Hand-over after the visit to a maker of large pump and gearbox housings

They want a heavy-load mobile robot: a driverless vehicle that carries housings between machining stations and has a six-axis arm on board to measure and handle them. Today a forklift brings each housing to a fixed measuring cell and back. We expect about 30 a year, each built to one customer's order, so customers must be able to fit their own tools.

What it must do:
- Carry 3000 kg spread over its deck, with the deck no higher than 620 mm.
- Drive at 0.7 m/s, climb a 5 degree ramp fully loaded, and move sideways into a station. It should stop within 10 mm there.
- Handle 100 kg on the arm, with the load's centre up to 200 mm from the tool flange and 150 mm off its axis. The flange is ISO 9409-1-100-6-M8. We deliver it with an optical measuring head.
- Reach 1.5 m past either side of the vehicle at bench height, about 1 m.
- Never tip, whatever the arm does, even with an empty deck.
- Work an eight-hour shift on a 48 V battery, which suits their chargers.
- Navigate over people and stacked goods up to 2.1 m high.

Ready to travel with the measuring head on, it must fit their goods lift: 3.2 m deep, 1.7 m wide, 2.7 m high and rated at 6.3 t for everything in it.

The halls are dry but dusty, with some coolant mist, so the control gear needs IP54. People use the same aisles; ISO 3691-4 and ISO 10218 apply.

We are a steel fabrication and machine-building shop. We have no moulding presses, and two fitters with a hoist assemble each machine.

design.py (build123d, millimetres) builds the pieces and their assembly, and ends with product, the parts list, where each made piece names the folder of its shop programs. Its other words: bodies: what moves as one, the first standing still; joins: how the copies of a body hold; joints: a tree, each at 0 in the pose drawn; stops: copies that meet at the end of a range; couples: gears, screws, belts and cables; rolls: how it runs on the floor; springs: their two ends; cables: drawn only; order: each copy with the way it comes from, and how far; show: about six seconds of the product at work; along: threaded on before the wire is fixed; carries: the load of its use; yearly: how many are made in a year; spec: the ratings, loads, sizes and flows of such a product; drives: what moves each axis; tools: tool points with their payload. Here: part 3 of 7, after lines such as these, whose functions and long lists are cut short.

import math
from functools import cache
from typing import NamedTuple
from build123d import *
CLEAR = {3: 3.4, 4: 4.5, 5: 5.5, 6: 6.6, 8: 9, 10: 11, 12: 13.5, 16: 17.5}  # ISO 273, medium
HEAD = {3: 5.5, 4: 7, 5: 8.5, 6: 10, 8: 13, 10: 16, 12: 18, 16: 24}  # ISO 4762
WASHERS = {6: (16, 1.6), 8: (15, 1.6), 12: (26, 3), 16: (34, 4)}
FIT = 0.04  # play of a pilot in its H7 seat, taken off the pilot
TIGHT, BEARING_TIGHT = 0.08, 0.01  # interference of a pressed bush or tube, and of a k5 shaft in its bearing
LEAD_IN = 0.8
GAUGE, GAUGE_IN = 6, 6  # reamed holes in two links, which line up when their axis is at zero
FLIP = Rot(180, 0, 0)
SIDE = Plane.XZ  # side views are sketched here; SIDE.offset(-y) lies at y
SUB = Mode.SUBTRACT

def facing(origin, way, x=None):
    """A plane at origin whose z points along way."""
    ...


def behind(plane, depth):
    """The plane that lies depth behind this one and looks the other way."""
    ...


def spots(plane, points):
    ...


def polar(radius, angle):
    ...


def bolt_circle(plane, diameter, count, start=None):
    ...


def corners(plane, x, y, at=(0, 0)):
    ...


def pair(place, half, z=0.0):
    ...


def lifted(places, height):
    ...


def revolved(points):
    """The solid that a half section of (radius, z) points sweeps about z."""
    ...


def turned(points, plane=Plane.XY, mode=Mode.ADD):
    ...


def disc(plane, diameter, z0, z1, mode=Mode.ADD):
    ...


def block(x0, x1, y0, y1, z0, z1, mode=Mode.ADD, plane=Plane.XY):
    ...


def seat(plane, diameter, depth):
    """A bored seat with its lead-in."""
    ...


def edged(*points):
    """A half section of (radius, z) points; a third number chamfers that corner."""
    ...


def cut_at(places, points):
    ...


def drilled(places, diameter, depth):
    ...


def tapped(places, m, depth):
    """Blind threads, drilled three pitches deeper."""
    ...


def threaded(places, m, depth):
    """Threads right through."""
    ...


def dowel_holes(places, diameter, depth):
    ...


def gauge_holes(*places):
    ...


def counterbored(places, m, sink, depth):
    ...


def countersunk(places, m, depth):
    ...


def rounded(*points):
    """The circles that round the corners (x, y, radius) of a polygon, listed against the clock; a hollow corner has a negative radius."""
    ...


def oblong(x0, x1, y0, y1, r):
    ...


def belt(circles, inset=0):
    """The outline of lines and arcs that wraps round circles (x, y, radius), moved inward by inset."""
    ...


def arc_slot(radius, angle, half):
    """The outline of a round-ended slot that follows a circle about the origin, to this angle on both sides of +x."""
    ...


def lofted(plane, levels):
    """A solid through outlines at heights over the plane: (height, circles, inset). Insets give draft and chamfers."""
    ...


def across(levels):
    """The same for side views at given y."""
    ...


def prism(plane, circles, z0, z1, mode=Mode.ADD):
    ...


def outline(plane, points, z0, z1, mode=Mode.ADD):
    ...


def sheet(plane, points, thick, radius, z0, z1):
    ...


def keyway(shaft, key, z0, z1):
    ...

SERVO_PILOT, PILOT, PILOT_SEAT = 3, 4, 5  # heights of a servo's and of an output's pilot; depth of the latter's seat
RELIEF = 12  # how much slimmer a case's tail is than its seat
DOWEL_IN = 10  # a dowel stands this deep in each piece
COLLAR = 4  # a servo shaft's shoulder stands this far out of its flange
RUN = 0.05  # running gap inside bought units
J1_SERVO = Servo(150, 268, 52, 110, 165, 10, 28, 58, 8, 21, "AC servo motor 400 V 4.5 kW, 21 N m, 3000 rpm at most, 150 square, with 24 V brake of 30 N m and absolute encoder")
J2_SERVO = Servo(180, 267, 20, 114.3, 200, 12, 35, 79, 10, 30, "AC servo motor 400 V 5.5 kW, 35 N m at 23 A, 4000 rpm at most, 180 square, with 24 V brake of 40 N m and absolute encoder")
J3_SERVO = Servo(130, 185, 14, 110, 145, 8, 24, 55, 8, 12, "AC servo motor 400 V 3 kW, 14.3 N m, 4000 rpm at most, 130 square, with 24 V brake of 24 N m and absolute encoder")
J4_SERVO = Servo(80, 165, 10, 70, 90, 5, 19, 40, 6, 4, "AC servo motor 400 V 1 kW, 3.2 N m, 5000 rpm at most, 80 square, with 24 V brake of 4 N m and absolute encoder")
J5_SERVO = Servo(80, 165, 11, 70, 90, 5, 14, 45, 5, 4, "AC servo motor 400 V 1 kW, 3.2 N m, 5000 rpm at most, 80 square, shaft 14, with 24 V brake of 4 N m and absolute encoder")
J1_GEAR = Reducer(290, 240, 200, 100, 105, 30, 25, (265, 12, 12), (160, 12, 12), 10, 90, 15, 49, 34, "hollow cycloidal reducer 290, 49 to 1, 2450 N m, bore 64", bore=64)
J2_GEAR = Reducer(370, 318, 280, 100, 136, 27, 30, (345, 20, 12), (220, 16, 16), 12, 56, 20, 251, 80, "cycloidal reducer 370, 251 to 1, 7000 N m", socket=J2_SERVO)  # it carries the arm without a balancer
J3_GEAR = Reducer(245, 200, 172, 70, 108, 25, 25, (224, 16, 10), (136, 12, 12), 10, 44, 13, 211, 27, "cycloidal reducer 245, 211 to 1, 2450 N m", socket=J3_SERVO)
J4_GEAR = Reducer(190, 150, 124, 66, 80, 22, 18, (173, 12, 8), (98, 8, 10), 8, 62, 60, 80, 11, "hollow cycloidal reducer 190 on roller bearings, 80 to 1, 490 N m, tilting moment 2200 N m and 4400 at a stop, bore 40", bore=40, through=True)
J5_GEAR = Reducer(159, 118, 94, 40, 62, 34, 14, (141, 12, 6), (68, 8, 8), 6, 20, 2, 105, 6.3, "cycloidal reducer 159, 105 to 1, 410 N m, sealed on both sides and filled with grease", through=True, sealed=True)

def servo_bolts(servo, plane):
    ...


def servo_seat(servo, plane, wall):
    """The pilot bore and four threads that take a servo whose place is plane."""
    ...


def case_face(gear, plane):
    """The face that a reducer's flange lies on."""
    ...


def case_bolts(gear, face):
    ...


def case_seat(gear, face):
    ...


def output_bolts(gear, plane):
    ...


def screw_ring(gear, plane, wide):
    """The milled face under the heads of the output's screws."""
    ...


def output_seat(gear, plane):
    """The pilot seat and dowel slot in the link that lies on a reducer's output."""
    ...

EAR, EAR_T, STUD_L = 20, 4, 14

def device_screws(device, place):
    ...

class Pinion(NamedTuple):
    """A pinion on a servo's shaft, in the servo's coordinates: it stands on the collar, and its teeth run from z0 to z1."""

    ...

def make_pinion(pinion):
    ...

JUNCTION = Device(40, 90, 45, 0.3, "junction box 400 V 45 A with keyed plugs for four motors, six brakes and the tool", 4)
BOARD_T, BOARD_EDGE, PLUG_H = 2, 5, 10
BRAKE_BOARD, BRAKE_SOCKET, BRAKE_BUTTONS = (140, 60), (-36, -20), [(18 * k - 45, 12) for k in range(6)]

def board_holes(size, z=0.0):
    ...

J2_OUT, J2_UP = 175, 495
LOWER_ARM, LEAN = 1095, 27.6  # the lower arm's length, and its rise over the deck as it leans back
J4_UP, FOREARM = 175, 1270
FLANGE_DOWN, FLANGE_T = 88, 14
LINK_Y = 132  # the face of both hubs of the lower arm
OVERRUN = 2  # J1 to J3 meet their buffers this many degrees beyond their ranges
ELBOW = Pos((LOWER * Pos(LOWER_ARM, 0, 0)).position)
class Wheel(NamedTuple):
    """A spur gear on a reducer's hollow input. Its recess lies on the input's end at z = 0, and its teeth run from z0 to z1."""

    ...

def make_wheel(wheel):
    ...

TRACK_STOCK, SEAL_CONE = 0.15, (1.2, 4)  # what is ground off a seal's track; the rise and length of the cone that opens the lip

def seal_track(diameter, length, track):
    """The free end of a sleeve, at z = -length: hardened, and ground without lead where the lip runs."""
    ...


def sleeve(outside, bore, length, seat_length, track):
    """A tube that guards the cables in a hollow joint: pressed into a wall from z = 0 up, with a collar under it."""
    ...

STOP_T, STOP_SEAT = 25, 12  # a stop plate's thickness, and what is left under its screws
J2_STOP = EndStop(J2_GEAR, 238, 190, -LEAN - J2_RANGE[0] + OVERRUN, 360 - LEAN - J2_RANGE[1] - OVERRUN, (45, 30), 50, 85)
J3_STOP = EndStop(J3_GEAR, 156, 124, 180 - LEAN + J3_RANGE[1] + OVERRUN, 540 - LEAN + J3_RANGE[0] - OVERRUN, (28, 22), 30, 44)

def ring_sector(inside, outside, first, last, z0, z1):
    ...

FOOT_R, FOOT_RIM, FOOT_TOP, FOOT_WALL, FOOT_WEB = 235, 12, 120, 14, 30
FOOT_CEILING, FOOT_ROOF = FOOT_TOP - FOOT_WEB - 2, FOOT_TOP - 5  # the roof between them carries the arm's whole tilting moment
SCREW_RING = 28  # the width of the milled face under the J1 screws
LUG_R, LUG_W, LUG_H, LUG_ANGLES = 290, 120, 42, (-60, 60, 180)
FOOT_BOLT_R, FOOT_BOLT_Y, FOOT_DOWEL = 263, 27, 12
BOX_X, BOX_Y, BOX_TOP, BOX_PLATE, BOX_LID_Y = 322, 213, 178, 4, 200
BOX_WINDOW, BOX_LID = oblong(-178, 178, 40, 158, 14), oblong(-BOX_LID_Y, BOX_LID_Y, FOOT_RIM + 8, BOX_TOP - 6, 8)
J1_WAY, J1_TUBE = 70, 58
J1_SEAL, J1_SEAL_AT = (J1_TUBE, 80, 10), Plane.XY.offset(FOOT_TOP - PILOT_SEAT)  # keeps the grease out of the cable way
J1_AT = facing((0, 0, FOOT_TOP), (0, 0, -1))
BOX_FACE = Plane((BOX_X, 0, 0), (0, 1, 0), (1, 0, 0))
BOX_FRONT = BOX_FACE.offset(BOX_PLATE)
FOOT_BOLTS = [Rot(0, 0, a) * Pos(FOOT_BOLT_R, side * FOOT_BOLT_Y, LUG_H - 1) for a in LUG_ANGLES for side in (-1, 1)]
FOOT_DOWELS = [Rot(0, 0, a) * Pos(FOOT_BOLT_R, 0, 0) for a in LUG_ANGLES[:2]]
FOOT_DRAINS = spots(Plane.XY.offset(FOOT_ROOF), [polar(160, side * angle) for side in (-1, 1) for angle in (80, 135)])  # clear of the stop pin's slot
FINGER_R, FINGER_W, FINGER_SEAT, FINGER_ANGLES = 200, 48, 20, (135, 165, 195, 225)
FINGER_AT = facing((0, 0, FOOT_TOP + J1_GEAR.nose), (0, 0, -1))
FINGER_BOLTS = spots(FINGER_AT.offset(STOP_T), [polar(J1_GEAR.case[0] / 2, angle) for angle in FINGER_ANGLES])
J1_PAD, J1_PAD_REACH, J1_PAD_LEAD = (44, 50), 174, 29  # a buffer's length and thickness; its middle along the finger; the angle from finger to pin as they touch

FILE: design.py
# The pin's long tongue, its base over the roof and the keeper under it hold it upright when the finger strikes
SLIDER_R, SLIDER_W, SLIDER_PLAY, SLIDER_HALF, SLIDER_BASE, SLIDER_EAR = 176, 24, 0.25, 8, 7, (11, 22)
SLIDER_LOW, SLIDER_TOP, SLIDER_THREAD, KEEPER_W, KEEPER_T = FOOT_CEILING - FOOT_ROOF - 2, FINGER_AT.origin.Z - FOOT_ROOF, 26, 48, 12
SLIDER_TRAVEL = J1_PAD_LEAD + OVERRUN
SLIDER_SLOT = SLIDER_R, SLIDER_TRAVEL + SLIDER_HALF - math.degrees(SLIDER_PLAY / SLIDER_R)
SLIDER_FACES = [Rot(0, 0, -way * J1_PAD_LEAD) * facing((J1_PAD_REACH, way * (FINGER_W / 2 + J1_PAD[1]), SLIDER_TOP - STOP_T / 2), (0, -way, 0)).location for way in (1, -1)]
SLIDER_HEAD = rounded(*((*tuple((face * Pos(way * end * J1_PAD[0] / 2, 0)).position)[:2], 3) for face, way in zip(SLIDER_FACES, (1, -1)) for end in (-1, 1)))
SLIDER_SOLE = [(*polar(SLIDER_R, -SLIDER_EAR[0]), SLIDER_EAR[1]), *SLIDER_HEAD[1:3], (*polar(SLIDER_R, SLIDER_EAR[0]), SLIDER_EAR[1])]
SLIDER_THREADS = spots(behind(Plane.XY, -SLIDER_LOW), [polar(SLIDER_R, side * SLIDER_HALF) for side in (-1, 1)])
J1_GAUGE = Pos(14 - FINGER_R, 0, FOOT_ROOF)
BOX_SCREWS = spots(BOX_FACE, [(y, z) for y in (-189, 189) for z in (32, 96, 160)] + [(37, 165)])
SOCKETS, SOCKET_SCREW = spots(BOX_FRONT, [(-32, 68), (86, 68)]), 50
HATCH_AT, GUARD_AT = spots(BOX_FRONT, [(-30, 134), (104, 134)])
HATCH, HATCH_SCREW, HATCH_T = oblong(-64, 64, -23, 23, 16), 57, 3
BRAKE_SPACER, FINGER_HOLE = 10, 13
BRAKE_BOARD_AT = GUARD_AT * Pos(0, -BRAKE_BUTTONS[0][1], -BOX_PLATE - BRAKE_SPACER - BOARD_T)


@cache
def foot_skin():
    with BuildPart() as skin:
        turned([(0, FOOT_RIM), (FOOT_R, FOOT_RIM), (FOOT_R - 2, 84), (FOOT_R - 22, FOOT_ROOF), (106, FOOT_ROOF), (105, FOOT_TOP), (0, FOOT_TOP)])
        lug = oblong(FOOT_R - 30, LUG_R, -LUG_W / 2, LUG_W / 2, 8)
        for angle in LUG_ANGLES:
            spoke = Plane(Rot(0, 0, angle))
            add(lofted(spoke, [(0, lug, 0.5), (FOOT_RIM, lug, 0), (LUG_H, lug, 1)]))
            for y in (-2 * FOOT_BOLT_Y + 1, 0, 2 * FOOT_BOLT_Y - 1):
                rib = [oblong(FOOT_R - 28, end, y - 5.5, y + 5.5, 4) for end in (LUG_R - 4, FOOT_R + 8)]
                add(lofted(spoke, [(LUG_H - 2, rib[0], 0), (FOOT_TOP + 2, rib[1], 1.5)]))
        box = [oblong(front, BOX_X - 1, -BOX_Y, BOX_Y, 12) for front in (150, 205, 232)]
        add(lofted(Plane.XY, [(FOOT_RIM, box[0], 0), (100, box[1], 1.6), (BOX_TOP, box[2], 3)]))
        prism(BOX_FACE, BOX_LID, -12, 0)
        block(BOX_X - 12, BOX_X, -BOX_LID_Y, BOX_LID_Y, BOX_TOP - 20, BOX_TOP - 5)
        prism(Plane.XY, oblong(BOX_X - 20, BOX_X + 14, -BOX_LID_Y, BOX_LID_Y, 6), BOX_TOP - 5, BOX_TOP)  # an eave over the plate
    return skin.part


@cache
def foot_room():
    with BuildPart() as room:
        r = FOOT_R - FOOT_WALL
        turned([(0, 0), (r, 0), (r - 2, FOOT_CEILING - 10), (r - 8, FOOT_CEILING), (J1_WAY / 2, FOOT_CEILING), (J1_WAY / 2, FOOT_TOP), (0, FOOT_TOP)])
        box = [oblong(front, BOX_X - 20, FOOT_WALL - BOX_Y, BOX_Y - FOOT_WALL, 8) for front in (165, 218, 242)]
        add(lofted(Plane.XY, [(0, box[0], 0), (96, box[1], 1.6), (BOX_TOP - FOOT_WALL, box[2], 3)]))
        block(60, 240, -110, 110, 0, 82)  # cable way from the connector box
        prism(BOX_FACE, BOX_WINDOW, -30, 0)
    return room.part


def make_foot():
    with BuildPart() as foot:
        add(foot_skin())
        add(foot_room(), mode=SUB)
        output_seat(J1_GEAR, J1_AT)
        seat(J1_SEAL_AT, *J1_SEAL[1:])
        screw_ring(J1_GEAR, J1_AT.offset(FOOT_WEB), SCREW_RING)
        drilled(output_bolts(J1_GEAR, J1_AT.offset(FOOT_WEB)), CLEAR[12], FOOT_WEB)
        extrude(Pos(0, 0, FOOT_CEILING) * Face(arc_slot(*SLIDER_SLOT, SLIDER_W / 2 + SLIDER_PLAY)), FOOT_ROOF - FOOT_CEILING, dir=(0, 0, 1), mode=SUB)
        gauge_holes(J1_GAUGE)
        counterbored(lifted(FOOT_BOLTS, 1), 16, 1, LUG_H)
        dowel_holes([place * FLIP for place in FOOT_DOWELS], FOOT_DOWEL, 20)
        drilled(FOOT_DRAINS, CLEAR[8], FOOT_ROOF - FOOT_CEILING)
        tapped(BOX_SCREWS, 5, 10)
    return foot.part


def make_j1_finger():
    with BuildPart() as finger:
        top, half = FINGER_AT.origin.Z, FINGER_W / 2
        ring_sector(J1_GEAR.body / 2 + 1, 150, FINGER_ANGLES[0] - 10, FINGER_ANGLES[-1] + 10, top - STOP_T, top)
        outline(Plane.XY, [(-135, -45), (-135, 45), (-151, half), (-FINGER_R, half), (-FINGER_R, -half), (-151, -half)], top - STOP_T, top)
        counterbored(FINGER_BOLTS, J1_GEAR.case[2], STOP_T - FINGER_SEAT, STOP_T)
        drilled([Pos(J1_GAUGE.position.X, 0, top)], GAUGE, STOP_T)
    return finger.part


def make_j1_stop_pin():
    """Each flank of its head lies parallel to the finger as that meets the buffer on it."""
    with BuildPart() as slider:
        prism(Plane.XY, SLIDER_SOLE, 0, SLIDER_BASE)
        prism(Plane.XY, SLIDER_HEAD, SLIDER_BASE, SLIDER_TOP)
        extrude(Face(arc_slot(SLIDER_R, SLIDER_HALF, SLIDER_W / 2)), -SLIDER_LOW, dir=(0, 0, -1))
        tapped(SLIDER_THREADS, 12, SLIDER_THREAD)
    return slider.part


def make_j1_keeper():
    with BuildPart() as keeper:
        extrude(Pos(0, 0, SLIDER_LOW) * Face(arc_slot(SLIDER_R, SLIDER_HALF, KEEPER_W / 2)), KEEPER_T, dir=(0, 0, -1))
        drilled(lifted(SLIDER_THREADS, KEEPER_T), CLEAR[12], KEEPER_T)
    return keeper.part


def make_j1_buffer():
    with BuildPart() as buffer:
        block(-J1_PAD[0] / 2, J1_PAD[0] / 2, -STOP_T / 2, STOP_T / 2, 0, J1_PAD[1])
    return buffer.part


def make_connector_plate():
    with BuildPart() as plate:
        prism(BOX_FACE, BOX_LID, 0, BOX_PLATE)
        drilled(lifted(BOX_SCREWS, BOX_PLATE), CLEAR[5], BOX_PLATE)
        for place in SOCKETS:
            prism(Plane(place), oblong(-41, 41, -17, 17, 3), -BOX_PLATE, 0, SUB)
            threaded(pair(place, SOCKET_SCREW), 4, BOX_PLATE)
        prism(Plane(HATCH_AT), oblong(-48, 48, -16, 16, 8), -BOX_PLATE, 0, SUB)  # to reach the harness plugs
        prism(Plane(GUARD_AT), oblong(-51, 51, -7, 7, 5), -BOX_PLATE, 0, SUB)
        threaded(pair(HATCH_AT, HATCH_SCREW) + pair(GUARD_AT, HATCH_SCREW), 4, BOX_PLATE)
        threaded([BRAKE_BOARD_AT * hole for hole in board_holes(BRAKE_BOARD, BOARD_T + BRAKE_SPACER + BOX_PLATE)], 3, BOX_PLATE)
    return plate.part


def make_service_lid():
    with BuildPart() as lid:
        prism(Plane.XY, HATCH, 0, HATCH_T)
        drilled(pair(Location(), HATCH_SCREW, HATCH_T), CLEAR[4], HATCH_T)
    return lid.part


def make_button_guard():
    """The brake release buttons end below its face, so only a fingertip presses them."""
    with BuildPart() as guard:
        add(make_service_lid())
        drilled([Pos(x, 0, HATCH_T) for x, _ in BRAKE_BUTTONS], FINGER_HOLE, HATCH_T)
    return guard.part


def make_service_socket():
    with BuildPart() as socket:
        prism(Plane.XY, oblong(-56, 56, -26, 26, 6), 0, 4)
        prism(Plane.XY, oblong(-44, 44, -23, 23, 6), 4, 12)
        prism(Plane.XY, oblong(-40, 40, -16, 16, 3), -22, 0)
        drilled(pair(Location(), SOCKET_SCREW, 4), CLEAR[4], 4)
    return socket.part


# ---------------------------------------------------------------- turret

DRUM_R, DRUM_LOW, DRUM_TOP = 170, FOOT_TOP + J1_GEAR.nose + J1_GEAR.thick, 300
RING_R, RING_NEAR, RING_FAR = 187, -50, LINK_Y - J2_GEAR.nose - J2_GEAR.thick
J2_FACE, J2_DISC, J2_WALL, PAD = -58, 290, 30, 3
J2_LAND_R, J2_ROOM_R = RING_R - 4, RING_R - 19  # the face under the reducer's flange, and the cored room behind its seat
J1_WHEEL, J1_PINION = Wheel(J1_GEAR, 2.5, 84, -PILOT, 24, 120), Pinion(J1_SERVO, 2.5, 28, 38, 68, 50)
J1_CENTRES = J1_WHEEL.module * (J1_WHEEL.count + J1_PINION.count) / 2
GEAR_ROOM_TOP, PINION_ROOM_LOW, LOBE_HALF = 282, 221, 79
J1_TUBE_Z = GEAR_ROOM_TOP + 1
J1_TUBE_L, J1_TRACK = J1_TUBE_Z - FOOT_TOP + FOOT_WEB, 30
J1_SLEEVE = sleeve(J1_TUBE, 50, J1_TUBE_L, DRUM_TOP + 4 - J1_TUBE_Z, J1_TRACK)
J1_MOTOR_AT = facing((J1_CENTRES, 0, DRUM_TOP + 4), (0, 0, -1), (0, -1, 0))
J2_AT = facing((-J2_OUT, LINK_Y, J2_UP), (0, 1, 0))
J2_MOTOR_AT = facing((-J2_OUT, J2_FACE, J2_UP), (0, 1, 0))
J2_FACE_AT = behind(J2_MOTOR_AT, 0)
J2_PLUGS = bolt_circle(J2_FACE_AT.offset(-PAD), 244, 4, 0)  # grease in and out
J1_PLUGS = spots(Plane.XY.offset(DRUM_TOP - 2), [polar(110, side * angle) for side in (-1, 1) for angle in (68, 123)])
RIM_PLUGS = spots(facing((-J2_OUT, RING_NEAR, J2_UP), (0, -1, 0)), [polar(160, angle) for angle in (47, 98)])  # they close the threads for a lifting bracket
DRUM_PORT, DRUM_POCKET = spots(facing((0, 3 - DRUM_R, 0), (0, -1, 0)), [(5, 252), (5, 222)])
DRUM_SPOTS = [(DRUM_PORT, 26, 0), (DRUM_POCKET, 22, 7)]  # diameter and depth of the spot faces
DRUM_CLAMP = facing((0, DRUM_R + 3, 215), (0, 1, 0))
J2_GAUGE = facing((-J2_OUT - RING_R, 55, J2_UP), (-1, 0, 0)).location
LIFT_EYE = facing((-12, 0, 628), (0, 1, 0))
GUSSET_POCKET = [(-252, 296, 20), (-188, 256, 20), (-178, 300, 14)]
GUIDE_AT, GUIDE_T, GUIDE_UP, GUIDE_Y, GUIDE_HOLE = Pos(-6, -112, DRUM_TOP - 4), 3, 120, 15, 56
GUIDE_SCREWS = pair(GUIDE_AT * Pos(0, -3), 12)
GUIDE_EYE = facing((0, GUIDE_Y - GUIDE_T, GUIDE_UP), (0, -1, 0))


def motor_pad(servo):
    half = servo.side / 2 + 2
    return oblong(-half, half, -half, half, 10)


@cache
def turret_skin():
    with BuildPart() as skin:
        turned([(0, DRUM_LOW), (DRUM_R, DRUM_LOW), (DRUM_R, DRUM_TOP - 34), (DRUM_R - 9, DRUM_TOP - 15), (DRUM_R - 30, DRUM_TOP - 3), (20, DRUM_TOP + 1), (0, DRUM_TOP + 1)])
        lobe = rounded((70, 206, 8), (194, 209, 10), (J1_CENTRES + LOBE_HALF, 262, 10), (J1_CENTRES + LOBE_HALF, DRUM_TOP - 2, 8), (70, DRUM_TOP - 2, 8))
        add(across([(-LOBE_HALF, lobe, 3), (0, lobe, 0), (LOBE_HALF, lobe, 3)]))
        prism(behind(J1_MOTOR_AT, 0), oblong(-75, 75, -75, 75, 10), -12, 0)
        bracket = [(-J2_OUT, J2_UP, RING_R), (-255, 290, 34), (-185, 244, 30), (-130, 244, 30)]
        add(across([(RING_NEAR, bracket, 14), (RING_NEAR + 14, bracket, 1), (0, bracket, 0), (RING_FAR - PAD, bracket, 2)]))
        eye = rounded((-110, 450, 10), (22, 450, 20), (22, 655, 30), (-110, 668, 10))
        add(across([(-10, eye, 1), (0, eye, 0), (44, eye, 2)]))
        turned([(0, -PAD), (J2_DISC / 2 - 1, -PAD), (J2_DISC / 2, -12), (0, -12)], J2_FACE_AT)
        prism(J2_FACE_AT, motor_pad(J2_SERVO), -PAD, 0)
        add(lofted(DRUM_CLAMP, [(-8, oblong(-19, 19, -31, 31, 6), 0), (0, oblong(-19, 19, -31, 31, 6), 1)]))
        turned([(0, 0), (J2_LAND_R, 0), (J2_LAND_R + 1, -6), (0, -6)], case_face(J2_GEAR, J2_AT))
    return skin.part


@cache
def turret_room():
    with BuildPart() as room:
        r = (J1_GEAR.body - RELIEF / 2) / 2
        turned([(0, DRUM_LOW), (r, DRUM_LOW), (r, 222), (r + 34, 230), (r + 34, GEAR_ROOM_TOP - 16), (r + 14, GEAR_ROOM_TOP), (0, GEAR_ROOM_TOP)])
        disc(Plane((J1_CENTRES, 0, 0)), J1_SERVO.pilot - 8, PINION_ROOM_LOW, J1_MOTOR_AT.origin.Z)
        r, floor = (J2_GEAR.body - RELIEF / 2) / 2, J2_FACE + J2_WALL - RING_FAR
        turned([(0, 0), (r, 0), (r, -36), (J2_ROOM_R, -44), (J2_ROOM_R, floor + 14), (J2_ROOM_R - 14, floor), (0, floor)], case_face(J2_GEAR, J2_AT))
        disc(J2_FACE_AT, J2_SERVO.pilot - 8, -J2_WALL, 0)
        prism(SIDE, GUSSET_POCKET, -RING_FAR, -RING_NEAR - 18)
    return room.part


def make_turret():
    with BuildPart() as turret:
        add(turret_skin())
        add(turret_room(), mode=SUB)
        case_seat(J1_GEAR, case_face(J1_GEAR, J1_AT))
        case_seat(J2_GEAR, case_face(J2_GEAR, J2_AT))
        servo_seat(J1_SERVO, J1_MOTOR_AT, 8)
        servo_seat(J2_SERVO, J2_MOTOR_AT, 8)
        disc(Plane.XY, J1_TUBE + 10, GEAR_ROOM_TOP - 1, J1_TUBE_Z, SUB)
        seat(behind(Plane.XY, -J1_TUBE_Z), J1_TUBE, 21)
        threaded(J2_PLUGS, 10, J2_WALL)
        threaded(lifted(J1_PLUGS, 1), 10, 18)
        disc(Plane(GUIDE_AT), 58, 0, 5, SUB)
        tapped(GUIDE_SCREWS, 5, 9)
        disc(LIFT_EYE, 22, -10, 44, SUB)
        tapped(RIM_PLUGS, 10, 13)
        for place, diameter, depth in DRUM_SPOTS:
            disc(Plane(place), diameter, -depth, 4, SUB)
        threaded([DRUM_PORT], 10, 18)
        tapped([DRUM_CLAMP.location], 6, 12)
        gauge_holes(J2_GAUGE)
    return turret.part


def make_j1_gear():
    return make_wheel(J1_WHEEL)


def make_j1_pinion():
    return make_pinion(J1_PINION)


def make_j1_sleeve():
    with BuildPart() as tube:
        turned(J1_SLEEVE)
    return tube.part


def make_cable_guide():
    with BuildPart() as guide:
        sheet(Plane.YZ, [(-GUIDE_Y, 0), (GUIDE_Y, 0), (GUIDE_Y, GUIDE_UP + 40)], GUIDE_T, GUIDE_T, -40, 40)
        prism(SIDE, [(0, GUIDE_UP, GUIDE_HOLE / 2 + 8), (-40, GUIDE_UP - 50, -20), (-10, -5, 10), (10, -5, 10), (40, GUIDE_UP - 50, -20)], -20, 20, Mode.INTERSECT)
        drilled([GUIDE_EYE.location], GUIDE_HOLE, GUIDE_T)
        drilled(lifted([GUIDE_AT.inverse() * screw for screw in GUIDE_SCREWS], GUIDE_T), CLEAR[5], GUIDE_T)
    return guide.part


# ---------------------------------------------------------------- lower arm

BEAM_NEAR, BEAM_MID, BEAM_FAR, BEAM_WALL, BEAM_EDGE = LINK_Y + 4, 182, 228, 11, 20
HUB_WEB, HUB_STOCK = 28, 2
BEAM = [(0, 0, 168), (275, -385, -260), (LOWER_ARM, 0, 114), (275, 385, -260)]
WINDOWS, WINDOW = (460, 725), (116, 72)  # core prints, closed by lids
HUBS = [(facing((x, LINK_Y, 0), (0, 1, 0)), gear) for x, gear in ((0, J2_GEAR), (LOWER_ARM, J3_GEAR))]
BEAM_FACE = facing((0, BEAM_NEAR, 0), (0, -1, 0))
BEAM_DRAINS = spots(facing((0, BEAM_FAR, 0), (0, 1, 0)), [(x, 0) for x in WINDOWS])
BEAM_PORT, PORT_D = BEAM_FACE.location * Pos(915, -52), 44  # a hand hole for pulling the harness, closed by a plug
BEAM_PLUG = BEAM_FACE.location * Pos(195, 85)
BEAM_LUGS = [(J2_STOP.reach, J2_STOP), (LOWER_ARM - J3_STOP.reach, J3_STOP)]
BEAM_CLAMP = facing((WINDOWS[0] + 22, BEAM_FAR - BEAM_WALL, 0), (0, -1, 0))
BEAM_GAUGES = [Pos(x, BEAM_MID, r) for x, _, r in BEAM[::2]]
LID_T = 3


def hub_mouth(gear):
    return gear.bolts[0] + WASHERS[gear.bolts[2]][0] + 6


def hub_ring(gear):
    return WASHERS[gear.bolts[2]][0] + 3


def hub_lid_screws(gear, plane=Plane.XY):
    return bolt_circle(plane, hub_mouth(gear) + 12, 4)


HUB_LIDS = [plane.offset(BEAM_FAR - LINK_Y) for plane, _ in HUBS]
WINDOW_LIDS = spots(BEAM_FACE.offset(-LID_T), [(x, 0) for x in WINDOWS])
WINDOW_SCREW = WINDOW[0] / 2 - 9


def window_outline(inset=0):
    return oblong(inset - WINDOW[0] / 2, WINDOW[0] / 2 - inset, inset - WINDOW[1] / 2, WINDOW[1] / 2 - inset, 30 - inset)


def beam(wall):
    with BuildPart() as body:
        add(across([(BEAM_NEAR + wall, BEAM, wall + 1.5), (BEAM_MID, BEAM, wall), (BEAM_FAR - wall, BEAM, wall + 1.5)]))
        sides = body.faces().sort_by(Axis.Y)
        fillet(sides[0].edges() + sides[-1].edges(), BEAM_EDGE - wall)
    return body.part


@cache
def lower_arm_skin():
    with BuildPart() as skin:
        add(beam(0))
        for plane, gear in HUBS:
            turned([(0, 0), (gear.out / 2 + 1, 0), (gear.out / 2 + 2, 8), (0, 8)], plane)
        for x, stop in BEAM_LUGS:
            lug = oblong(x - stop.lug[0], x + stop.lug[0], -stop.lug[1], stop.lug[1], 4)
            add(lofted(BEAM_FACE, [(-1, lug, -0.5), (BEAM_NEAR - LINK_Y + stop.gear.nose - 1, lug, 0.2)]))
    return skin.part


@cache
def lower_arm_room():
    with BuildPart() as room:
        add(beam(BEAM_WALL))
        for plane, gear in HUBS:
            r, far = hub_mouth(gear) / 2, BEAM_FAR - LINK_Y
            turned([(0, 0), (r + 12, 0), (r + 12, HUB_WEB - 12), (r + 4, HUB_WEB + HUB_STOCK), (0, HUB_WEB + HUB_STOCK)], plane, SUB)
            turned([(r, far), (r, far - 16), (r + 11, far - 16), (r + 15, far)], plane, SUB)
            disc(plane, 2 * r, far - 20, far)
        for (x, stop), (plane, _) in zip(BEAM_LUGS, HUBS):  # the wall is thick from each hub to the end of its stop lug
            tongue = [(plane.origin.X, 0, 50), (x + math.copysign(stop.lug[0] - stop.lug[1], x - plane.origin.X), 0, stop.lug[1] + 2)]
            add(across([(BEAM_NEAR, tongue, -10), (LINK_Y + HUB_WEB - 2, tongue, 0)]), mode=SUB)
        for place in WINDOW_LIDS:
            prism(Plane(place), window_outline(-4), -BEAM_WALL - 4, LID_T, SUB)
            prism(Plane(place), window_outline(17), -BEAM_WALL - 5, LID_T)
    return room.part

def make_lower_arm():
    with BuildPart() as arm:
        add(lower_arm_skin())
        add(lower_arm_room(), mode=SUB)
        for (plane, gear), lid in zip(HUBS, HUB_LIDS):
            output_seat(gear, plane)
            screw_ring(gear, plane.offset(HUB_WEB), hub_ring(gear))
            drilled(output_bolts(gear, plane.offset(HUB_WEB)), CLEAR[gear.bolts[2]], HUB_WEB)
            tapped(hub_lid_screws(gear, lid), 4, 9)
        for place in WINDOW_LIDS:
            prism(Plane(place), window_outline(), 0, LID_T, SUB)
            tapped(pair(place, WINDOW_SCREW), 4, 9)
        drilled([BEAM_PORT], PORT_D, BEAM_WALL + 1)
        threaded([BEAM_PLUG], 10, BEAM_WALL + 1)
        drilled(BEAM_DRAINS, CLEAR[6], BEAM_WALL + 1)
        threaded([BEAM_CLAMP.location], 6, BEAM_WALL)
        gauge_holes(*BEAM_GAUGES)
    return arm.part


def hub_lid(gear):
    disc(Plane.XY, hub_mouth(gear) + 24, 0, LID_T)
    drilled(hub_lid_screws(gear, Plane.XY.offset(LID_T)), CLEAR[4], LID_T)
    disc(Plane.XY, GUIDE_HOLE, 0, LID_T, SUB)


def make_shoulder_lid():
    with BuildPart() as lid:
        hub_lid(J2_GEAR)
    return lid.part


def make_elbow_lid():
    with BuildPart() as lid:
        hub_lid(J3_GEAR)
    return lid.part


def make_window_lid():
    with BuildPart() as lid:
        prism(Plane.XY, window_outline(1.5), 0, LID_T)
        countersunk(pair(Location(), WINDOW_SCREW, LID_T), 4, LID_T)
    return lid.part


# ---------------------------------------------------------------- arm housing and its covers

HEAD_NEAR, HEAD_FAR, HEAD_CHAMFER, HEAD_FRONT = -145, 126, 26, -290
SEAM_X, PLUG_X, COVER_WALL, COVER_GAP = -135, -110, 4, 1
PLUG_IN = COVER_WALL + COVER_GAP
BULGE_Y, CHIN_FAR, CHIN_FRONT, CHIN_FLAT = -200, 80, -178, 125
BARREL_R, J3_FACE, J3_WALL = 124, -5, 24
CHIN_POCKET_Z = (-92, 72)  # its roof leaves the floor of the J4 gear room as thick as the walls
HEAD_SIDE = rounded((HEAD_FRONT + PAD, 72, 34), (135, 62, 40), (135, 196, 60), (88, 332, 44), (-110, 334, 600), (-258, 312, 36), (HEAD_FRONT + PAD, 262, 60))
BULGE_SIDE = rounded((-82, -78, 14), (-20, -84, 100), (88, -76, 30), (104, -10, 60), (100, 66, 12), (-82, 112, 12))
J4_WHEEL, J4_PINION = Wheel(J4_GEAR, 1.5, 80, 33, 53, 74), Pinion(J4_SERVO, 1.5, 40, 29, 51, 32)
J4_CENTRES = J4_WHEEL.module * (J4_WHEEL.count + J4_PINION.count) / 2
J4_ROOM = rounded((-262, 90, 22), (-126, 88, 22), (-126, 314, 22), (-244, 300, 30), (-264, 255, 30))
J3_AT = facing((0, LINK_Y, 0), (0, 1, 0))
J3_MOTOR_AT = facing((0, J3_FACE, 0), (0, 1, 0), (-1, 0, 0))
J4_AT = facing((HEAD_FRONT - J4_GEAR.nose - J4_GEAR.thick, 0, J4_UP), (-1, 0, 0))
J4_MOTOR_AT = facing((PLUG_X + PAD, 0, J4_UP + J4_CENTRES), (-1, 0, 0), (0, 1, 0))
BACK_WALL = Plane((PLUG_X, 0, 0), (0, 1, 0), (1, 0, 0))
J4_BACK, J4_TUBE, J4_TUBE_L, J4_TUBE_SEAT, J4_TRACK = facing((PLUG_X - 1, 0, J4_UP), (1, 0, 0)), 36, 238, 16, 18
J4_SEAL, J4_SEAL_AT = (35, 52, 7), behind(Plane.XY, -PILOT_SEAT)  # in the forearm, on the end of the sleeve
J4_SLEEVE = edged((15.5, 4, 1), (J4_TUBE / 2 + 4, 4, 0.5), (J4_TUBE / 2 + 4, 0), ((J4_TUBE + TIGHT) / 2, 0), ((J4_TUBE + TIGHT) / 2, -J4_TUBE_SEAT), (J4_SEAL[0] / 2 + TRACK_STOCK, -J4_TUBE_SEAT - 2), *seal_track(J4_SEAL[0], J4_TUBE_L, J4_TRACK), (15.5, -J4_TUBE_L, 0.4))
J3_PLUGS = bolt_circle(behind(J3_MOTOR_AT, -PAD), 164, 4, 0)
J4_PLUGS = corners(BACK_WALL, 36, 24, (0, J4_UP))
JUNCTION_AT = BACK_WALL.location * Pos(64, 235)
USER_SOCKETS = spots(facing((CHIN_FRONT + 1.5, -108, 0), (-1, 0, 0)), [(34, 0), (-25, 0)])
SIDE_SCREW_X, POST_END = -120, 80
UPPER_SCREWS = spots(facing((SIDE_SCREW_X, HEAD_NEAR + PLUG_IN, 0), (0, -1, 0)), [(0, 280), (0, 163)])
LOWER_SCREWS = spots(facing((SIDE_SCREW_X, HEAD_NEAR + PLUG_IN, 0), (0, -1, 0)), [(0, 40), (0, -81)]) + [facing((CHIN_FLAT, 52, 28), (1, 0, 0)).location]
POST_SPOTS = [(93, 280), (93, 162)]
COVER_POSTS = spots(BACK_WALL, POST_SPOTS)
POST_SCREWS = lifted(COVER_POSTS, POST_END - PLUG_X)
DIMPLES = [facing((38, -132, 318), (0, -0.67, 0.74)).location, facing((82, -36, 323), (0.6, 0, 0.8)).location], [facing(*dimple).location for dimple in (((102, 55, -85), (0.88, 0, -0.48)), ((89, -42, -105), (0.84, 0, -0.54)), ((15, -157, -119), (0, -0.67, -0.74)))]
CHIN_VENTS = spots(facing((-70, -50, -135), (0, 0, -1)), [(12 * i, 12 * j) for i in (-1, 0, 1) for j in range(-2, 3)])  # air for the motors
TRUNK_IN = [(-96, 236), (-96, 258)]  # where the lower arm never comes; their slot is open at the front, so the cover slides off the cables
STOP_ROOM, STOP_ROOM_Y = J3_STOP.reach + 44, 106  # the cover steps in round the J3 stop
HEAD_SIDE_FACE = facing((0, HEAD_NEAR, 0), (0, -1, 0))
GEAR_THREADS = spots(HEAD_SIDE_FACE, [(-156, 271), (-156, 185)])  # for the user's own gear
HEAD_SLIT = [(-250, 154, 4), (-238, 132, 4)]
HEAD_GAUGES = [facing((CHIN_FRONT, 40, 0), (-1, 0, 0)).location, facing((-250, HEAD_FAR, J4_UP), (0, 1, 0)).location]  # of J3 and J4


def chin_side(front, corner):
    return rounded((front, -137 - 0.23 * (front + 50), corner), (-50, -137, 200), (78, -130, 60), (132, -30, 120), (132, 60, 16), (front, 60 + 0.31 * (132 - front), corner))


def head_body(inset=0):
    levels = [(HEAD_NEAR + inset, HEAD_CHAMFER), (HEAD_NEAR + HEAD_CHAMFER + inset / 2, 2.5), (0, 0), (HEAD_FAR - 12 - inset / 2, 2.5), (HEAD_FAR - inset, 14)]
    return across([(y, HEAD_SIDE, edge + inset * (0.5 if edge > 3 else 1)) for y, edge in levels])


def chin_body(inset, near, far, far_draft):
    side = chin_side(CHIN_FRONT, 20)
    return across([(near, side, 3 + inset), (0, side, inset), (far, side, far_draft + inset)])


def bulge_body(inset):
    return across([(BULGE_Y + inset, BULGE_SIDE, inset), (HEAD_NEAR + inset, chin_side(SEAM_X - 2.7 + inset / 2, 12), 3 + inset)])


def between_x(shape, x0, x1):
    return shape & Solid.make_box(x1 - x0, 800, 800, Plane((x0, -400, -300)))


@cache
def housing_skin():
    with BuildPart() as skin:
        add(between_x(head_body(), HEAD_FRONT, SEAM_X))
        add(between_x(Pos(PLUG_X - SEAM_X, 0, 0) * head_body(PLUG_IN), SEAM_X - 1, PLUG_X))
        add(between_x(chin_body(0, HEAD_NEAR + 1, CHIN_FAR - 2, 2), HEAD_FRONT, SEAM_X))
        inner = chin_body(PLUG_IN, HEAD_NEAR + PLUG_IN, CHIN_FAR - 4, 2)
        add(between_x(inner, SEAM_X - 1, 200).cut(Solid.make_box(400, 200, 600, Plane((PLUG_X, J3_FACE + PAD - 200, -300)))))
        face = case_face(J3_GEAR, J3_AT)
        turned([(0, 0), (BARREL_R - 2, 0), (BARREL_R, J3_FACE + PAD - face.origin.Y), (0, J3_FACE + PAD - face.origin.Y)], face)
        prism(behind(J3_MOTOR_AT, 0), motor_pad(J3_SERVO), -PAD, 0)
        disc(case_face(J4_GEAR, J4_AT), J4_GEAR.flange + 2, -12, 0)
        prism(behind(J4_MOTOR_AT, 0), motor_pad(J4_SERVO), -PAD, 0)
        add(lofted(HEAD_SIDE_FACE, [(-3, HEAD_SLIT, 1), (0, HEAD_SLIT, 0)]), mode=SUB)
    return skin.part


@cache
def housing_room():
    with BuildPart() as room:
        disc(case_face(J4_GEAR, J4_AT), J4_GEAR.body - RELIEF / 2, -34, 0)
        add(across([(HEAD_NEAR + 20, J4_ROOM, 18), (HEAD_NEAR + 36, J4_ROOM, 2), (0, J4_ROOM, 0), (HEAD_FAR - 26, J4_ROOM, 2), (HEAD_FAR - 14, J4_ROOM, 14)]))
        disc(behind(J4_MOTOR_AT, 0), J4_SERVO.pilot - 6, -24, 0)
        face = case_face(J3_GEAR, J3_AT)
        r, floor = (J3_GEAR.body - RELIEF / 2) / 2, J3_FACE + J3_WALL - face.origin.Y
        turned([(0, 0), (r, 0), (r, -31), (r + 14, -37), (r + 14, floor + 6), (r + 8, floor), (0, floor)], face)
        disc(J3_MOTOR_AT, J3_SERVO.pilot - 8, 0, J3_WALL)
    return room.part


@cache
def chin_pocket():
    """Opens to the rear, beside the J3 motor."""
    with BuildPart() as pocket:
        prism(SIDE, oblong(CHIN_FRONT + 14, -128, *CHIN_POCKET_Z, 10), 14 - CHIN_FAR, -HEAD_NEAR - 24)
        prism(BACK_WALL, oblong(HEAD_NEAR + 24, -14, *CHIN_POCKET_Z, 10), -30, 0)
        prism(SIDE, [(-150, -86, 9), (-92, -98, 8), (0, 0, 2 - BARREL_R), (-90, 103, 8), (-104, 106, 8), (-122, 85, -10), (-150, 64, 10)], 15 - CHIN_FAR, -10)
    return pocket.part


def make_arm_housing():
    with BuildPart() as housing:
        add(housing_skin())
        add([housing_room(), chin_pocket()], mode=SUB)
        block(CHIN_FLAT, 140, -10, CHIN_FAR, -60, 70, SUB)
        case_seat(J3_GEAR, case_face(J3_GEAR, J3_AT))
        case_seat(J4_GEAR, case_face(J4_GEAR, J4_AT))
        servo_seat(J3_SERVO, J3_MOTOR_AT, 8)
        servo_seat(J4_SERVO, J4_MOTOR_AT, 20)
        disc(J4_BACK, J4_TUBE + 10, 0, 2, SUB)
        seat(J4_BACK, J4_TUBE, 18)
        threaded(J3_PLUGS + J4_PLUGS, 10, J3_WALL)
        threaded(lifted(USER_SOCKETS, 2), 16, 18)  # M16 x 1.5
        tapped(UPPER_SCREWS + LOWER_SCREWS + COVER_POSTS, 6, 10)
        tapped(GEAR_THREADS, 8, 10)
        gauge_holes(*HEAD_GAUGES)
        tapped(lifted(device_screws(JUNCTION, JUNCTION_AT), -EAR_T), JUNCTION.m, 8)
    return housing.part


def screw_wells(outside, screws, dimples):
    """Bosses that reach from a cover to the housing, each with a well for its screw."""
    for place in screws:
        add(outside & place * revolved([(0, 0), (13, 0), (16, COVER_WALL), (16, 70), (0, 70)]))
    for place in dimples:
        add(outside & place * revolved([(0, -16), (16, -16), (16, 9), (0, 9)]))
    counterbored(lifted(screws, 70), 6, 70 - COVER_WALL, 70)
    cut_at(screws, [(0, COVER_WALL), (10, COVER_WALL), (12, 2 * COVER_WALL), (12, 70), (0, 70)])
    cut_at(dimples, [(0, -12), (9, -12), (13, 9), (0, 9)])


def make_upper_cover():
    with BuildPart() as cover:
        outside = between_x(head_body(), SEAM_X + 0.3, 200)
        add(outside)
        add(head_body(COVER_WALL), mode=SUB)
        scallops = [[(y, z, 11), (HEAD_FAR + 10, z, 15)] for y, z in POST_SPOTS]
        for scallop in scallops:
            add(outside & lofted(BACK_WALL, [(x - PLUG_X, scallop, -COVER_WALL) for x in (POST_END, 200)]))
        step = [(0, 0, STOP_ROOM), (-200, 0, STOP_ROOM)]
        add(between_x(outside & across([(y, step, -COVER_WALL) for y in (STOP_ROOM_Y - COVER_WALL, LINK_Y)]), PLUG_X + COVER_GAP, 200))
        screw_wells(outside, UPPER_SCREWS, DIMPLES[0])
        for scallop in scallops:
            prism(BACK_WALL, scallop, POST_END + COVER_WALL - PLUG_X, 300, SUB)
        drilled(lifted(POST_SCREWS, COVER_WALL), CLEAR[6], COVER_WALL)
        prism(SIDE, step, -LINK_Y, -STOP_ROOM_Y, SUB)
        prism(SIDE, chin_side(CHIN_FRONT, 20), -CHIN_FAR - 0.5, -BULGE_Y, SUB)
        prism(SIDE, [(0, 0, BARREL_R + 3), (-200, 0, BARREL_R + 3)], -LINK_Y, 8 - CHIN_FAR, SUB)
        (x, low), (_, top) = TRUNK_IN
        prism(SIDE, oblong(SEAM_X - 20, x + 12, low - 12, top + 12, 11), -LINK_Y, 3 * COVER_WALL - HEAD_FAR, SUB)
    return cover.part


def make_lower_cover():
    with BuildPart() as cover:
        outside = between_x(chin_body(0.4, HEAD_NEAR, CHIN_FAR, 0), SEAM_X + 0.3, 200).fuse(bulge_body(0))
        add(outside)
        add([chin_body(COVER_WALL, HEAD_NEAR + COVER_WALL, CHIN_FAR + 1, 0), bulge_body(COVER_WALL + 0.5)], mode=SUB)
        screw_wells(outside, LOWER_SCREWS, [])
        cut_at(DIMPLES[1], [(0, -2), (9, -2), (13, 9), (0, 9)])
        outline(SIDE, [(-200, 58), (110, 58), (110, 200), (-200, 200)], -HEAD_FAR, -HEAD_NEAR - COVER_WALL, SUB)
        drilled(lifted(CHIN_VENTS, 5), 8, 25)
    return cover.part


def make_j4_gear():
    return make_wheel(J4_WHEEL)


def make_j4_pinion():
    return make_pinion(J4_PINION)


def make_j4_sleeve():
    with BuildPart() as tube:
        turned(J4_SLEEVE)
    return tube.part


def make_user_socket(thread=16):
    with BuildPart() as socket:
        turned(edged((0, -thread), (8, -thread), (8, 1), (13, 1), (13, 8, 1), (10, 8), (10, 12), (12, 12), (12, 26, 2), (0, 26)))
    return socket.part


# ---------------------------------------------------------------- forearm

TUBE_R, TUBE_WALL, TUBE_FLAT, TUBE_END, TUBE_WAY = 56, 11, 53.5, 30, 44
CONE_R, CONE_L = 74, 100
NECK_X, NECK_R = 255, 60  # from the wrist centre
TUBE_L = FOREARM + J4_AT.origin.X - NECK_X
NECK_PILOT, NECK_PCD, NECK_DOWEL, NECK_WALL = 60, 84, 8, 27
FOREARM_AT = ELBOW * J4_AT.location  # z runs toward the wrist
TUBE_TIP = Plane.XY.offset(TUBE_L)
J4_GAUGE = facing((0, CONE_R, 7), (0, 1, 0)).location


def neck_screws(plane):
    return bolt_circle(plane, NECK_PCD, 8)


def neck_dowel(plane):
    return spots(plane, [(NECK_PCD / 2, 0)])


@cache
def forearm_skin():
    with BuildPart() as skin:
        turned([(0, 0), (CONE_R, 0), (CONE_R, 14), (TUBE_R + 5, CONE_L - 25), (TUBE_R, CONE_L + 5), (TUBE_R, TUBE_L - 26), (NECK_R, TUBE_L - 6), (NECK_R, TUBE_L), (0, TUBE_L)])
        for side in (-1, 1):
            prism(Plane((0, side * TUBE_FLAT, 0), (0, 0, 1), (0, side, 0)), oblong(CONE_L + 14, TUBE_L - 30, -20, 20, 16), 0, 6, SUB)
    return skin.part


@cache
def forearm_room():
    with BuildPart() as room:
        way, r = TUBE_WAY / 2, TUBE_R - TUBE_WALL
        turned([(0, 0), (way, 0), (way, TUBE_END - 6), (way + 8, TUBE_END), (r + 6, TUBE_END + 6), (r + 8, TUBE_END + 20), (r, CONE_L), (r, TUBE_L - TUBE_END - 14), (way + 8, TUBE_L - TUBE_END), (way, TUBE_L - TUBE_END + 6), (way, TUBE_L), (0, TUBE_L)])
    return room.part


def make_forearm():
    with BuildPart() as forearm:
        add(forearm_skin())
        add(forearm_room(), mode=SUB)
        output_seat(J4_GEAR, Plane.XY)
        seat(J4_SEAL_AT, *J4_SEAL[1:])
        tapped(output_bolts(J4_GEAR, behind(Plane.XY, 0)), J4_GEAR.bolts[2], 23)
        gauge_holes(J4_GAUGE)
        seat(TUBE_TIP, NECK_PILOT, PILOT_SEAT)
        tapped(neck_screws(TUBE_TIP), 8, 21)
        dowel_holes(neck_dowel(TUBE_TIP), NECK_DOWEL, DOWEL_IN + 2)
    return forearm.part


# ---------------------------------------------------------------- wrist housing

FORK_R, FORK_GAP, CHEEK_NEAR, CHEEK_FAR, THROAT_X, THROAT_T = 88, 76, -92, 106, 104, 3
TILT_HALF = 72
BELT_PITCH, BELT_TEETH, BELT_W, BELT_Y, BELT_LAND, BELT_BACK = 5, 92, 15, CHEEK_FAR + 31, 0.57, 1.17  # HTD 5M
J5_TEETH, J5_CENTRES = (36, 24), 154.7
J5_AT = facing((0, TILT_HALF, 0), (0, -1, 0), (0, 0, 1))
J5_MOTOR_AT = facing((J5_CENTRES, CHEEK_FAR, 0), (0, 1, 0), (0, 0, 1))
NEAR_CHEEK, FAR_CHEEK = facing((0, CHEEK_NEAR, 0), (0, -1, 0)), facing((0, CHEEK_FAR, 0), (0, 1, 0))
NECK, THROAT = facing((NECK_X, 0, 0), (1, 0, 0)), facing((THROAT_X, 0, 0), (-1, 0, 0))
TRUNNION_D, TRUNNION_RACE, TRUNNION_W = 50, 72, 12  # bearing 61910
TRUNNION_SEAT, TRUNNION_BORE = facing((0, -FORK_GAP, 0), (0, 1, 0)), TRUNNION_RACE - 0.03  # N7
BELT_COVER_Y, CAP_Y, CAP_WALL, MOTOR_PLATE_T = CHEEK_FAR + 58, -133, 3, 6
WRIST_SIDE = [(0, 0, FORK_R - 2), (186, -52, 28), (NECK_X - 18, -48, 12), (NECK_X - 18, 48, 12), (186, 52, 28)]
WRIST_NEAR = [(0, 0, 50), (176, -34, 14), (194, -26, 10), (194, 26, 10), (176, 34, 14)]
WRIST_FAR = [(0, 0, FORK_R - 2), (176, -50, 28), (204, -36, 12), (204, 36, 12), (176, 50, 28)]
PLATE_SCREWS = corners(FAR_CHEEK, 30, 60, (J5_CENTRES, 0))
BELT_COVER_SCREWS = spots(FAR_CHEEK, [(94, -68), (94, 68), (207, 0)])
CAP_SCREWS = spots(NEAR_CHEEK, [(99, -33), (99, 33), (-73, 0)])
CAP_DIMPLES, CAP_DRAIN = spots(NEAR_CHEEK.offset(26), [(72, -30), (72, 30), (101, 0)]), NEAR_CHEEK.location * Pos(-5, -49, 40)
J5_GAUGE_OFF = 35  # a pin goes through the near cheek into the tilt housing
J5_GAUGE = NEAR_CHEEK.location * Pos(J5_GAUGE_OFF, J5_GAUGE_OFF)
CHEEK_HOLES = spots(TRUNNION_SEAT, [(0, -50), (0, 50)])
THROAT_SCREWS = corners(THROAT, 60, 34)
CAP_RIB = [(124, 10, 7), (124, 42, 7)]
CAP_PORT, CAP_PORT_D = NEAR_CHEEK.location * Pos(128, 0), 24
# The four leads that cross J5 lie side by side under the cap in a loose spiral, 0.63 m long, from a clamp on the cheek to a drum on the trunnion.
# It has 1.8 turns against the cap and 2.6 on the drum: 290 degrees for the 240 of J5, in which the leads bend and do not twist
COIL_OUT, COIL_MID, COIL_IN, COIL_START, COIL_ENTRY = 59, 49, 35, -59, -90  # radii as laid; the angles at which it begins, and runs in to the trunnion
COIL_LEADS = [(5, 19.5, -5.5), (4, 15, -1), (4, 11, 3), (3, 7.5, 6.8)]  # size, height over the cheek, lane in the trunnion
COIL_H, COIL_FLOOR, COIL_LINER, COIL_WALL, COIL_GAP = 22.5, 5, (19, 24), 2.5, (-15, 65)  # the liner's bore and length; the angles between which the drum is open
COIL_CLAMP = NEAR_CHEEK.location * Rot(0, 0, COIL_START + 90) * Pos(60, -COIL_OUT)
COIL_SCREW_Y = 11
COIL_SCREW = COIL_CLAMP * Pos(0, COIL_SCREW_Y)


def wrist_room_side(end, half, corner):
    return rounded((THROAT_X + 8, -half, 6), (end - corner, -half, 8), (end, corner * 0.55 - half, 8), (end, half - corner * 0.55, 8), (end - corner, half, 8), (THROAT_X + 8, half, 6))


MOTOR_MOUTH = wrist_room_side(199, 52, 8)
PLUG_NOTCH = oblong(J5_CENTRES - 21, J5_CENTRES + 21, 30, 66, 8)  # the J5 motor is plugged outside and goes in with its plugs on


@cache
def wrist_skin():
    with BuildPart() as skin:
        add(across([(CHEEK_NEAR, WRIST_NEAR, 0), (-56, WRIST_SIDE, 1.5), (0, WRIST_SIDE, 0), (FORK_GAP, WRIST_SIDE, 1.5), (CHEEK_FAR, WRIST_FAR, 2.5)]))
        turned([(0, CHEEK_NEAR), (FORK_R - 2, CHEEK_NEAR), (FORK_R + 1, 0), (FORK_R - 1, CHEEK_FAR), (0, CHEEK_FAR)], facing((0, 0, 0), (0, 1, 0)))
        turned(edged((0, -16), (NECK_R, -16), (NECK_R, 0), (0, 0)), NECK)
    return skin.part


@cache
def wrist_room():
    with BuildPart() as room:
        block(-100, THROAT_X, -FORK_GAP, FORK_GAP, -100, 100)
        prism(THROAT, oblong(-50, 50, -50, 50, 12), -12, 0)
        full = wrist_room_side(NECK_X - NECK_WALL, 68, 32)
        add(across([(-79, wrist_room_side(198, 40, 12), 0), (-48, full, 0), (FORK_GAP - 10, full, 0), (CHEEK_FAR - 16, MOTOR_MOUTH, 0), (CHEEK_FAR, MOTOR_MOUTH, 0)]))
        prism(SIDE, PLUG_NOTCH, -CHEEK_FAR, 0)
        disc(FAR_CHEEK, J5_GEAR.body - RELIEF / 2, FORK_GAP - CHEEK_FAR, 0)
        disc(NEAR_CHEEK, TRUNNION_RACE - 6, CHEEK_NEAR + FORK_GAP, 0)
    return room.part


def make_wrist_housing():
    with BuildPart() as wrist:
        add(wrist_skin())
        add(wrist_room(), mode=SUB)
        turned(edged((0, 0), (NECK_PILOT / 2 - FIT, 0), (NECK_PILOT / 2 - FIT, PILOT, LEAD_IN), (0, PILOT)), NECK)
        disc(NECK, TUBE_WAY, -NECK_WALL - 1, PILOT, SUB)
        drilled(neck_screws(NECK), CLEAR[8], NECK_WALL + 1)
        dowel_holes(neck_dowel(NECK), NECK_DOWEL, DOWEL_IN + 2)
        seat(FAR_CHEEK, J5_GEAR.body, CHEEK_FAR - FORK_GAP)
        tapped(case_bolts(J5_GEAR, FAR_CHEEK), J5_GEAR.case[2], 13)
        seat(TRUNNION_SEAT, TRUNNION_BORE, TRUNNION_W)
        drilled(CHEEK_HOLES, CLEAR[6], -CHEEK_NEAR - FORK_GAP)
        tapped(PLATE_SCREWS, 6, 12)
        tapped([*BELT_COVER_SCREWS, *CAP_SCREWS, COIL_SCREW], 4, 10)
        threaded(THROAT_SCREWS, 4, 9)
        drilled([CAP_PORT], CAP_PORT_D, 15)
        drilled([J5_GAUGE], GAUGE, -CHEEK_NEAR - FORK_GAP)
    return wrist.part


def make_throat_lid():
    with BuildPart() as lid:
        prism(THROAT, oblong(-70, 70, -56, 56, 6), 0, THROAT_T)
        countersunk(lifted(THROAT_SCREWS, THROAT_T), 4, THROAT_T)
    return lid.part


def shell(outside, inside, screws):
    """A printed cover with a sunk boss at each screw."""
    add(outside)
    add(inside, mode=SUB)
    for place in screws:
        add(outside & place * revolved([(0, 0), (7, 0), (7, 70), (0, 70)]))
    cut_at(screws, [(0, 0), (CLEAR[4] / 2, 0), (CLEAR[4] / 2, COVER_WALL), (4.5, COVER_WALL), (4.5, 70), (0, 70)])


def cap_body(wall):
    with BuildPart() as body:
        high = CHEEK_NEAR - CAP_Y - wall
        turned([(0, 0), (FORK_R - 3 - wall, 0), (FORK_R - 7 - wall, 10), (68 - wall, 24 - wall / 2), (38 - wall / 2, high), (0, high)], NEAR_CHEEK)
        add(lofted(NEAR_CHEEK, [(0, oblong(20, 118, -44, 44, 10), wall), (26 - wall, oblong(20, 112, -44, 44, 10), 3 + wall)]))
        add(lofted(NEAR_CHEEK, [(0, oblong(30, 148, -20, 20, 12), wall), (24 - wall, oblong(30, 138, -20, 20, 12), 2 + wall)]))
    return body.part


def make_wrist_cap():
    with BuildPart() as cap:
        add(lofted(NEAR_CHEEK, [(0, CAP_RIB, 0), (12, CAP_RIB, 2)]))
        shell(cap_body(0), cap_body(CAP_WALL), CAP_SCREWS)
        drilled(CAP_DIMPLES, 7, 1.2)
        drilled([CAP_DRAIN], 5, 20)
    return cap.part


def make_lead_clamp():
    """The leads lie in its slot, and a tie through its window holds them."""
    slot = COIL_LEADS[0][0] / 2
    with BuildPart() as clamp:
        prism(Plane.XY, oblong(-6, 6, -slot - 3, COIL_SCREW_Y + 5, 2), 0, COVER_WALL)
        prism(Plane.XY, oblong(-6, 6, -slot - 3, slot + 3, 2), 0, COIL_H)
        block(-6, 6, -slot, slot, COIL_FLOOR + 1, COIL_H, SUB)
        block(-2, 2, -slot - 3, slot + 3, COVER_WALL + 0.5, COIL_H - 4, SUB)
        drilled([Pos(0, COIL_SCREW_Y, COVER_WALL)], CLEAR[4], COVER_WALL)
    return clamp.part


def make_lead_drum():
    """It lines the trunnion's bore with a flared mouth, and the heads of the trunnion's screws turn it. The leads are tied to its wall."""
    bore, deep = COIL_LINER
    seat_r, rim = TRUNNION_WAY / 2 - 0.1, COIL_IN - COIL_LEADS[0][0] / 2
    with BuildPart() as drum:
        turned(edged((bore / 2, -deep), (seat_r, -deep, 0.5), (seat_r, 0), (rim, 0), (rim, COIL_FLOOR), (bore / 2 + 4.5, COIL_FLOOR), (bore / 2 + 1.2, 2.5), (bore / 2, -1)))
        ring_sector(rim - COIL_WALL, rim, COIL_ENTRY + COIL_GAP[1], COIL_ENTRY + COIL_GAP[0] + 360, COIL_FLOOR, COIL_H)
        drilled(bolt_circle(Plane.XY.offset(COIL_FLOOR), TRUNNION_PCD, 4), HEAD[5] + 0.6, COIL_FLOOR)
        block(rim - 2 * COIL_WALL, rim + 1, -2, 2, COIL_FLOOR, COIL_FLOOR + 2, SUB, Plane(Rot(0, 0, COIL_ENTRY + COIL_GAP[1] + 15)))
    return drum.part


def belt_cover_body(wall):
    crown = [(x, z * 0.6, r * 0.6) for x, z, r in WRIST_FAR]
    return across([(CHEEK_FAR, WRIST_FAR, wall), (BELT_COVER_Y - 30, WRIST_FAR, wall), (BELT_COVER_Y - wall, crown, wall / 2)])


def make_belt_cover():
    with BuildPart() as cover:
        shell(belt_cover_body(0), belt_cover_body(CAP_WALL), BELT_COVER_SCREWS)
    return cover.part


def make_motor_plate():
    """Its slots let the J5 belt be tightened."""
    with BuildPart() as plate:
        prism(FAR_CHEEK, oblong(J5_CENTRES - 42, J5_CENTRES + 42, -69, 69, 14), 0, MOTOR_PLATE_T)
        disc(J5_MOTOR_AT, J5_SERVO.pilot, 0, MOTOR_PLATE_T, SUB)
        threaded(servo_bolts(J5_SERVO, behind(J5_MOTOR_AT, 0)), J5_SERVO.m, MOTOR_PLATE_T)
        for place in PLATE_SCREWS:
            prism(Plane(place), [(-2, 0, CLEAR[6] / 2), (2, 0, CLEAR[6] / 2)], 0, MOTOR_PLATE_T, SUB)
    return plate.part


PULLEY_R = [count * BELT_PITCH / math.tau for count in J5_TEETH]
BELT_SLANT = math.asin((PULLEY_R[0] - PULLEY_R[1]) / J5_CENTRES)
BELT_AT = facing((0, BELT_Y, 0), (0, 1, 0))
PULLEYS_AT = [Plane((x, BELT_Y, 0), (0, 0, 1), (0, 1, 0)) for x in (0, J5_CENTRES)]


def belt_teeth():
    """The middle of each tooth, on the land."""
    run = J5_CENTRES * math.cos(BELT_SLANT)
    spans = [run, PULLEY_R[1] * (math.pi - 2 * BELT_SLANT), run, PULLEY_R[0] * (math.pi + 2 * BELT_SLANT)]
    out = []
    for k in range(BELT_TEETH):
        s, leg = k * sum(spans) / BELT_TEETH, 0
        while s > spans[leg]:
            s, leg = s - spans[leg], leg + 1
        wheel = leg in (1, 2)
        angle = (math.pi / 2 - BELT_SLANT) * (1 if leg < 2 else -1) - s / PULLEY_R[wheel] * (leg % 2)
        normal = Vector(math.cos(angle), math.sin(angle))
        out.append((leg, Vector(J5_CENTRES * wheel, 0) + normal * (PULLEY_R[wheel] - BELT_LAND - 0.5) + Vector(normal.Y, -normal.X) * s * (1 - leg % 2)))
    return out


def make_belt():
    with BuildPart() as band:
        loop = [(x, 0, r) for x, r in zip((0, J5_CENTRES), PULLEY_R)]
        with BuildSketch(BELT_AT) as section:
            add(Face(belt(loop, -BELT_BACK), [belt(loop, BELT_LAND)]))
            with Locations([point for _, point in belt_teeth()]):
                Circle(1.4)
        extrude(section.sketch, BELT_W, dir=BELT_AT.z_dir)
    return band.part

def make_pulley(which):
    with BuildPart() as pulley:
        r, bore = PULLEY_R[which] - BELT_LAND, J5_SERVO.shaft
        disc(Plane.XY, 2 * r, -0.2, BELT_W + 0.2)
        seated = next(point for leg, point in belt_teeth() if leg == (3, 1)[which])
        first = PULLEYS_AT[which].to_local_coords(BELT_AT.from_local_coords(seated))
        drilled(bolt_circle(Plane.XY.offset(BELT_W + 1), 2 * r - 1, J5_TEETH[which], math.degrees(math.atan2(first.Y, first.X))), 3.2, BELT_W + 2)
        for z in (-1, BELT_W + 0.2):
            disc(Plane.XY, 2 * r + 7, z, z + 0.8)
        if which:
            disc(Plane.XY, 26, CHEEK_FAR + COLLAR - BELT_Y, -1)
        disc(Plane.XY, bore, -40, BELT_W + 1, SUB)
        keyway(bore, J5_SERVO.key, -40, BELT_W + 1)
    return pulley.part


def make_race(bore, outside, wide, outer):
    """The inner or the outer ring of a ball bearing."""
    split_at = (bore + 0.32 * (outside - bore)) / 2
    with BuildPart() as ring:
        r0, r1 = (split_at + RUN, outside / 2) if outer else (bore / 2, split_at)
        side = 0.3 * outer
        turned([(r0, side), ((r0 + r1) / 2, side), ((r0 + r1) / 2, 0), (r1, 0), (r1, wide), ((r0 + r1) / 2, wide), ((r0 + r1) / 2, wide - side), (r0, wide - side)] if outer else [(r0, 0), (r1, 0), (r1, wide), (r0, wide)])
    return ring.part


# ---------------------------------------------------------------- tilt housing with the J6 drive

TILT_TOP, TILT_R, J6_ROOF, J6_STACK, J6_WINDING = 52, 25, 38, (-5, 21), 5
J6_STATOR, J6_GAP, J6_ROTOR_BORE = 85, 62, 50
J6_AT = facing((0, 0, FLANGE_T - FLANGE_DOWN), (0, 0, -1))
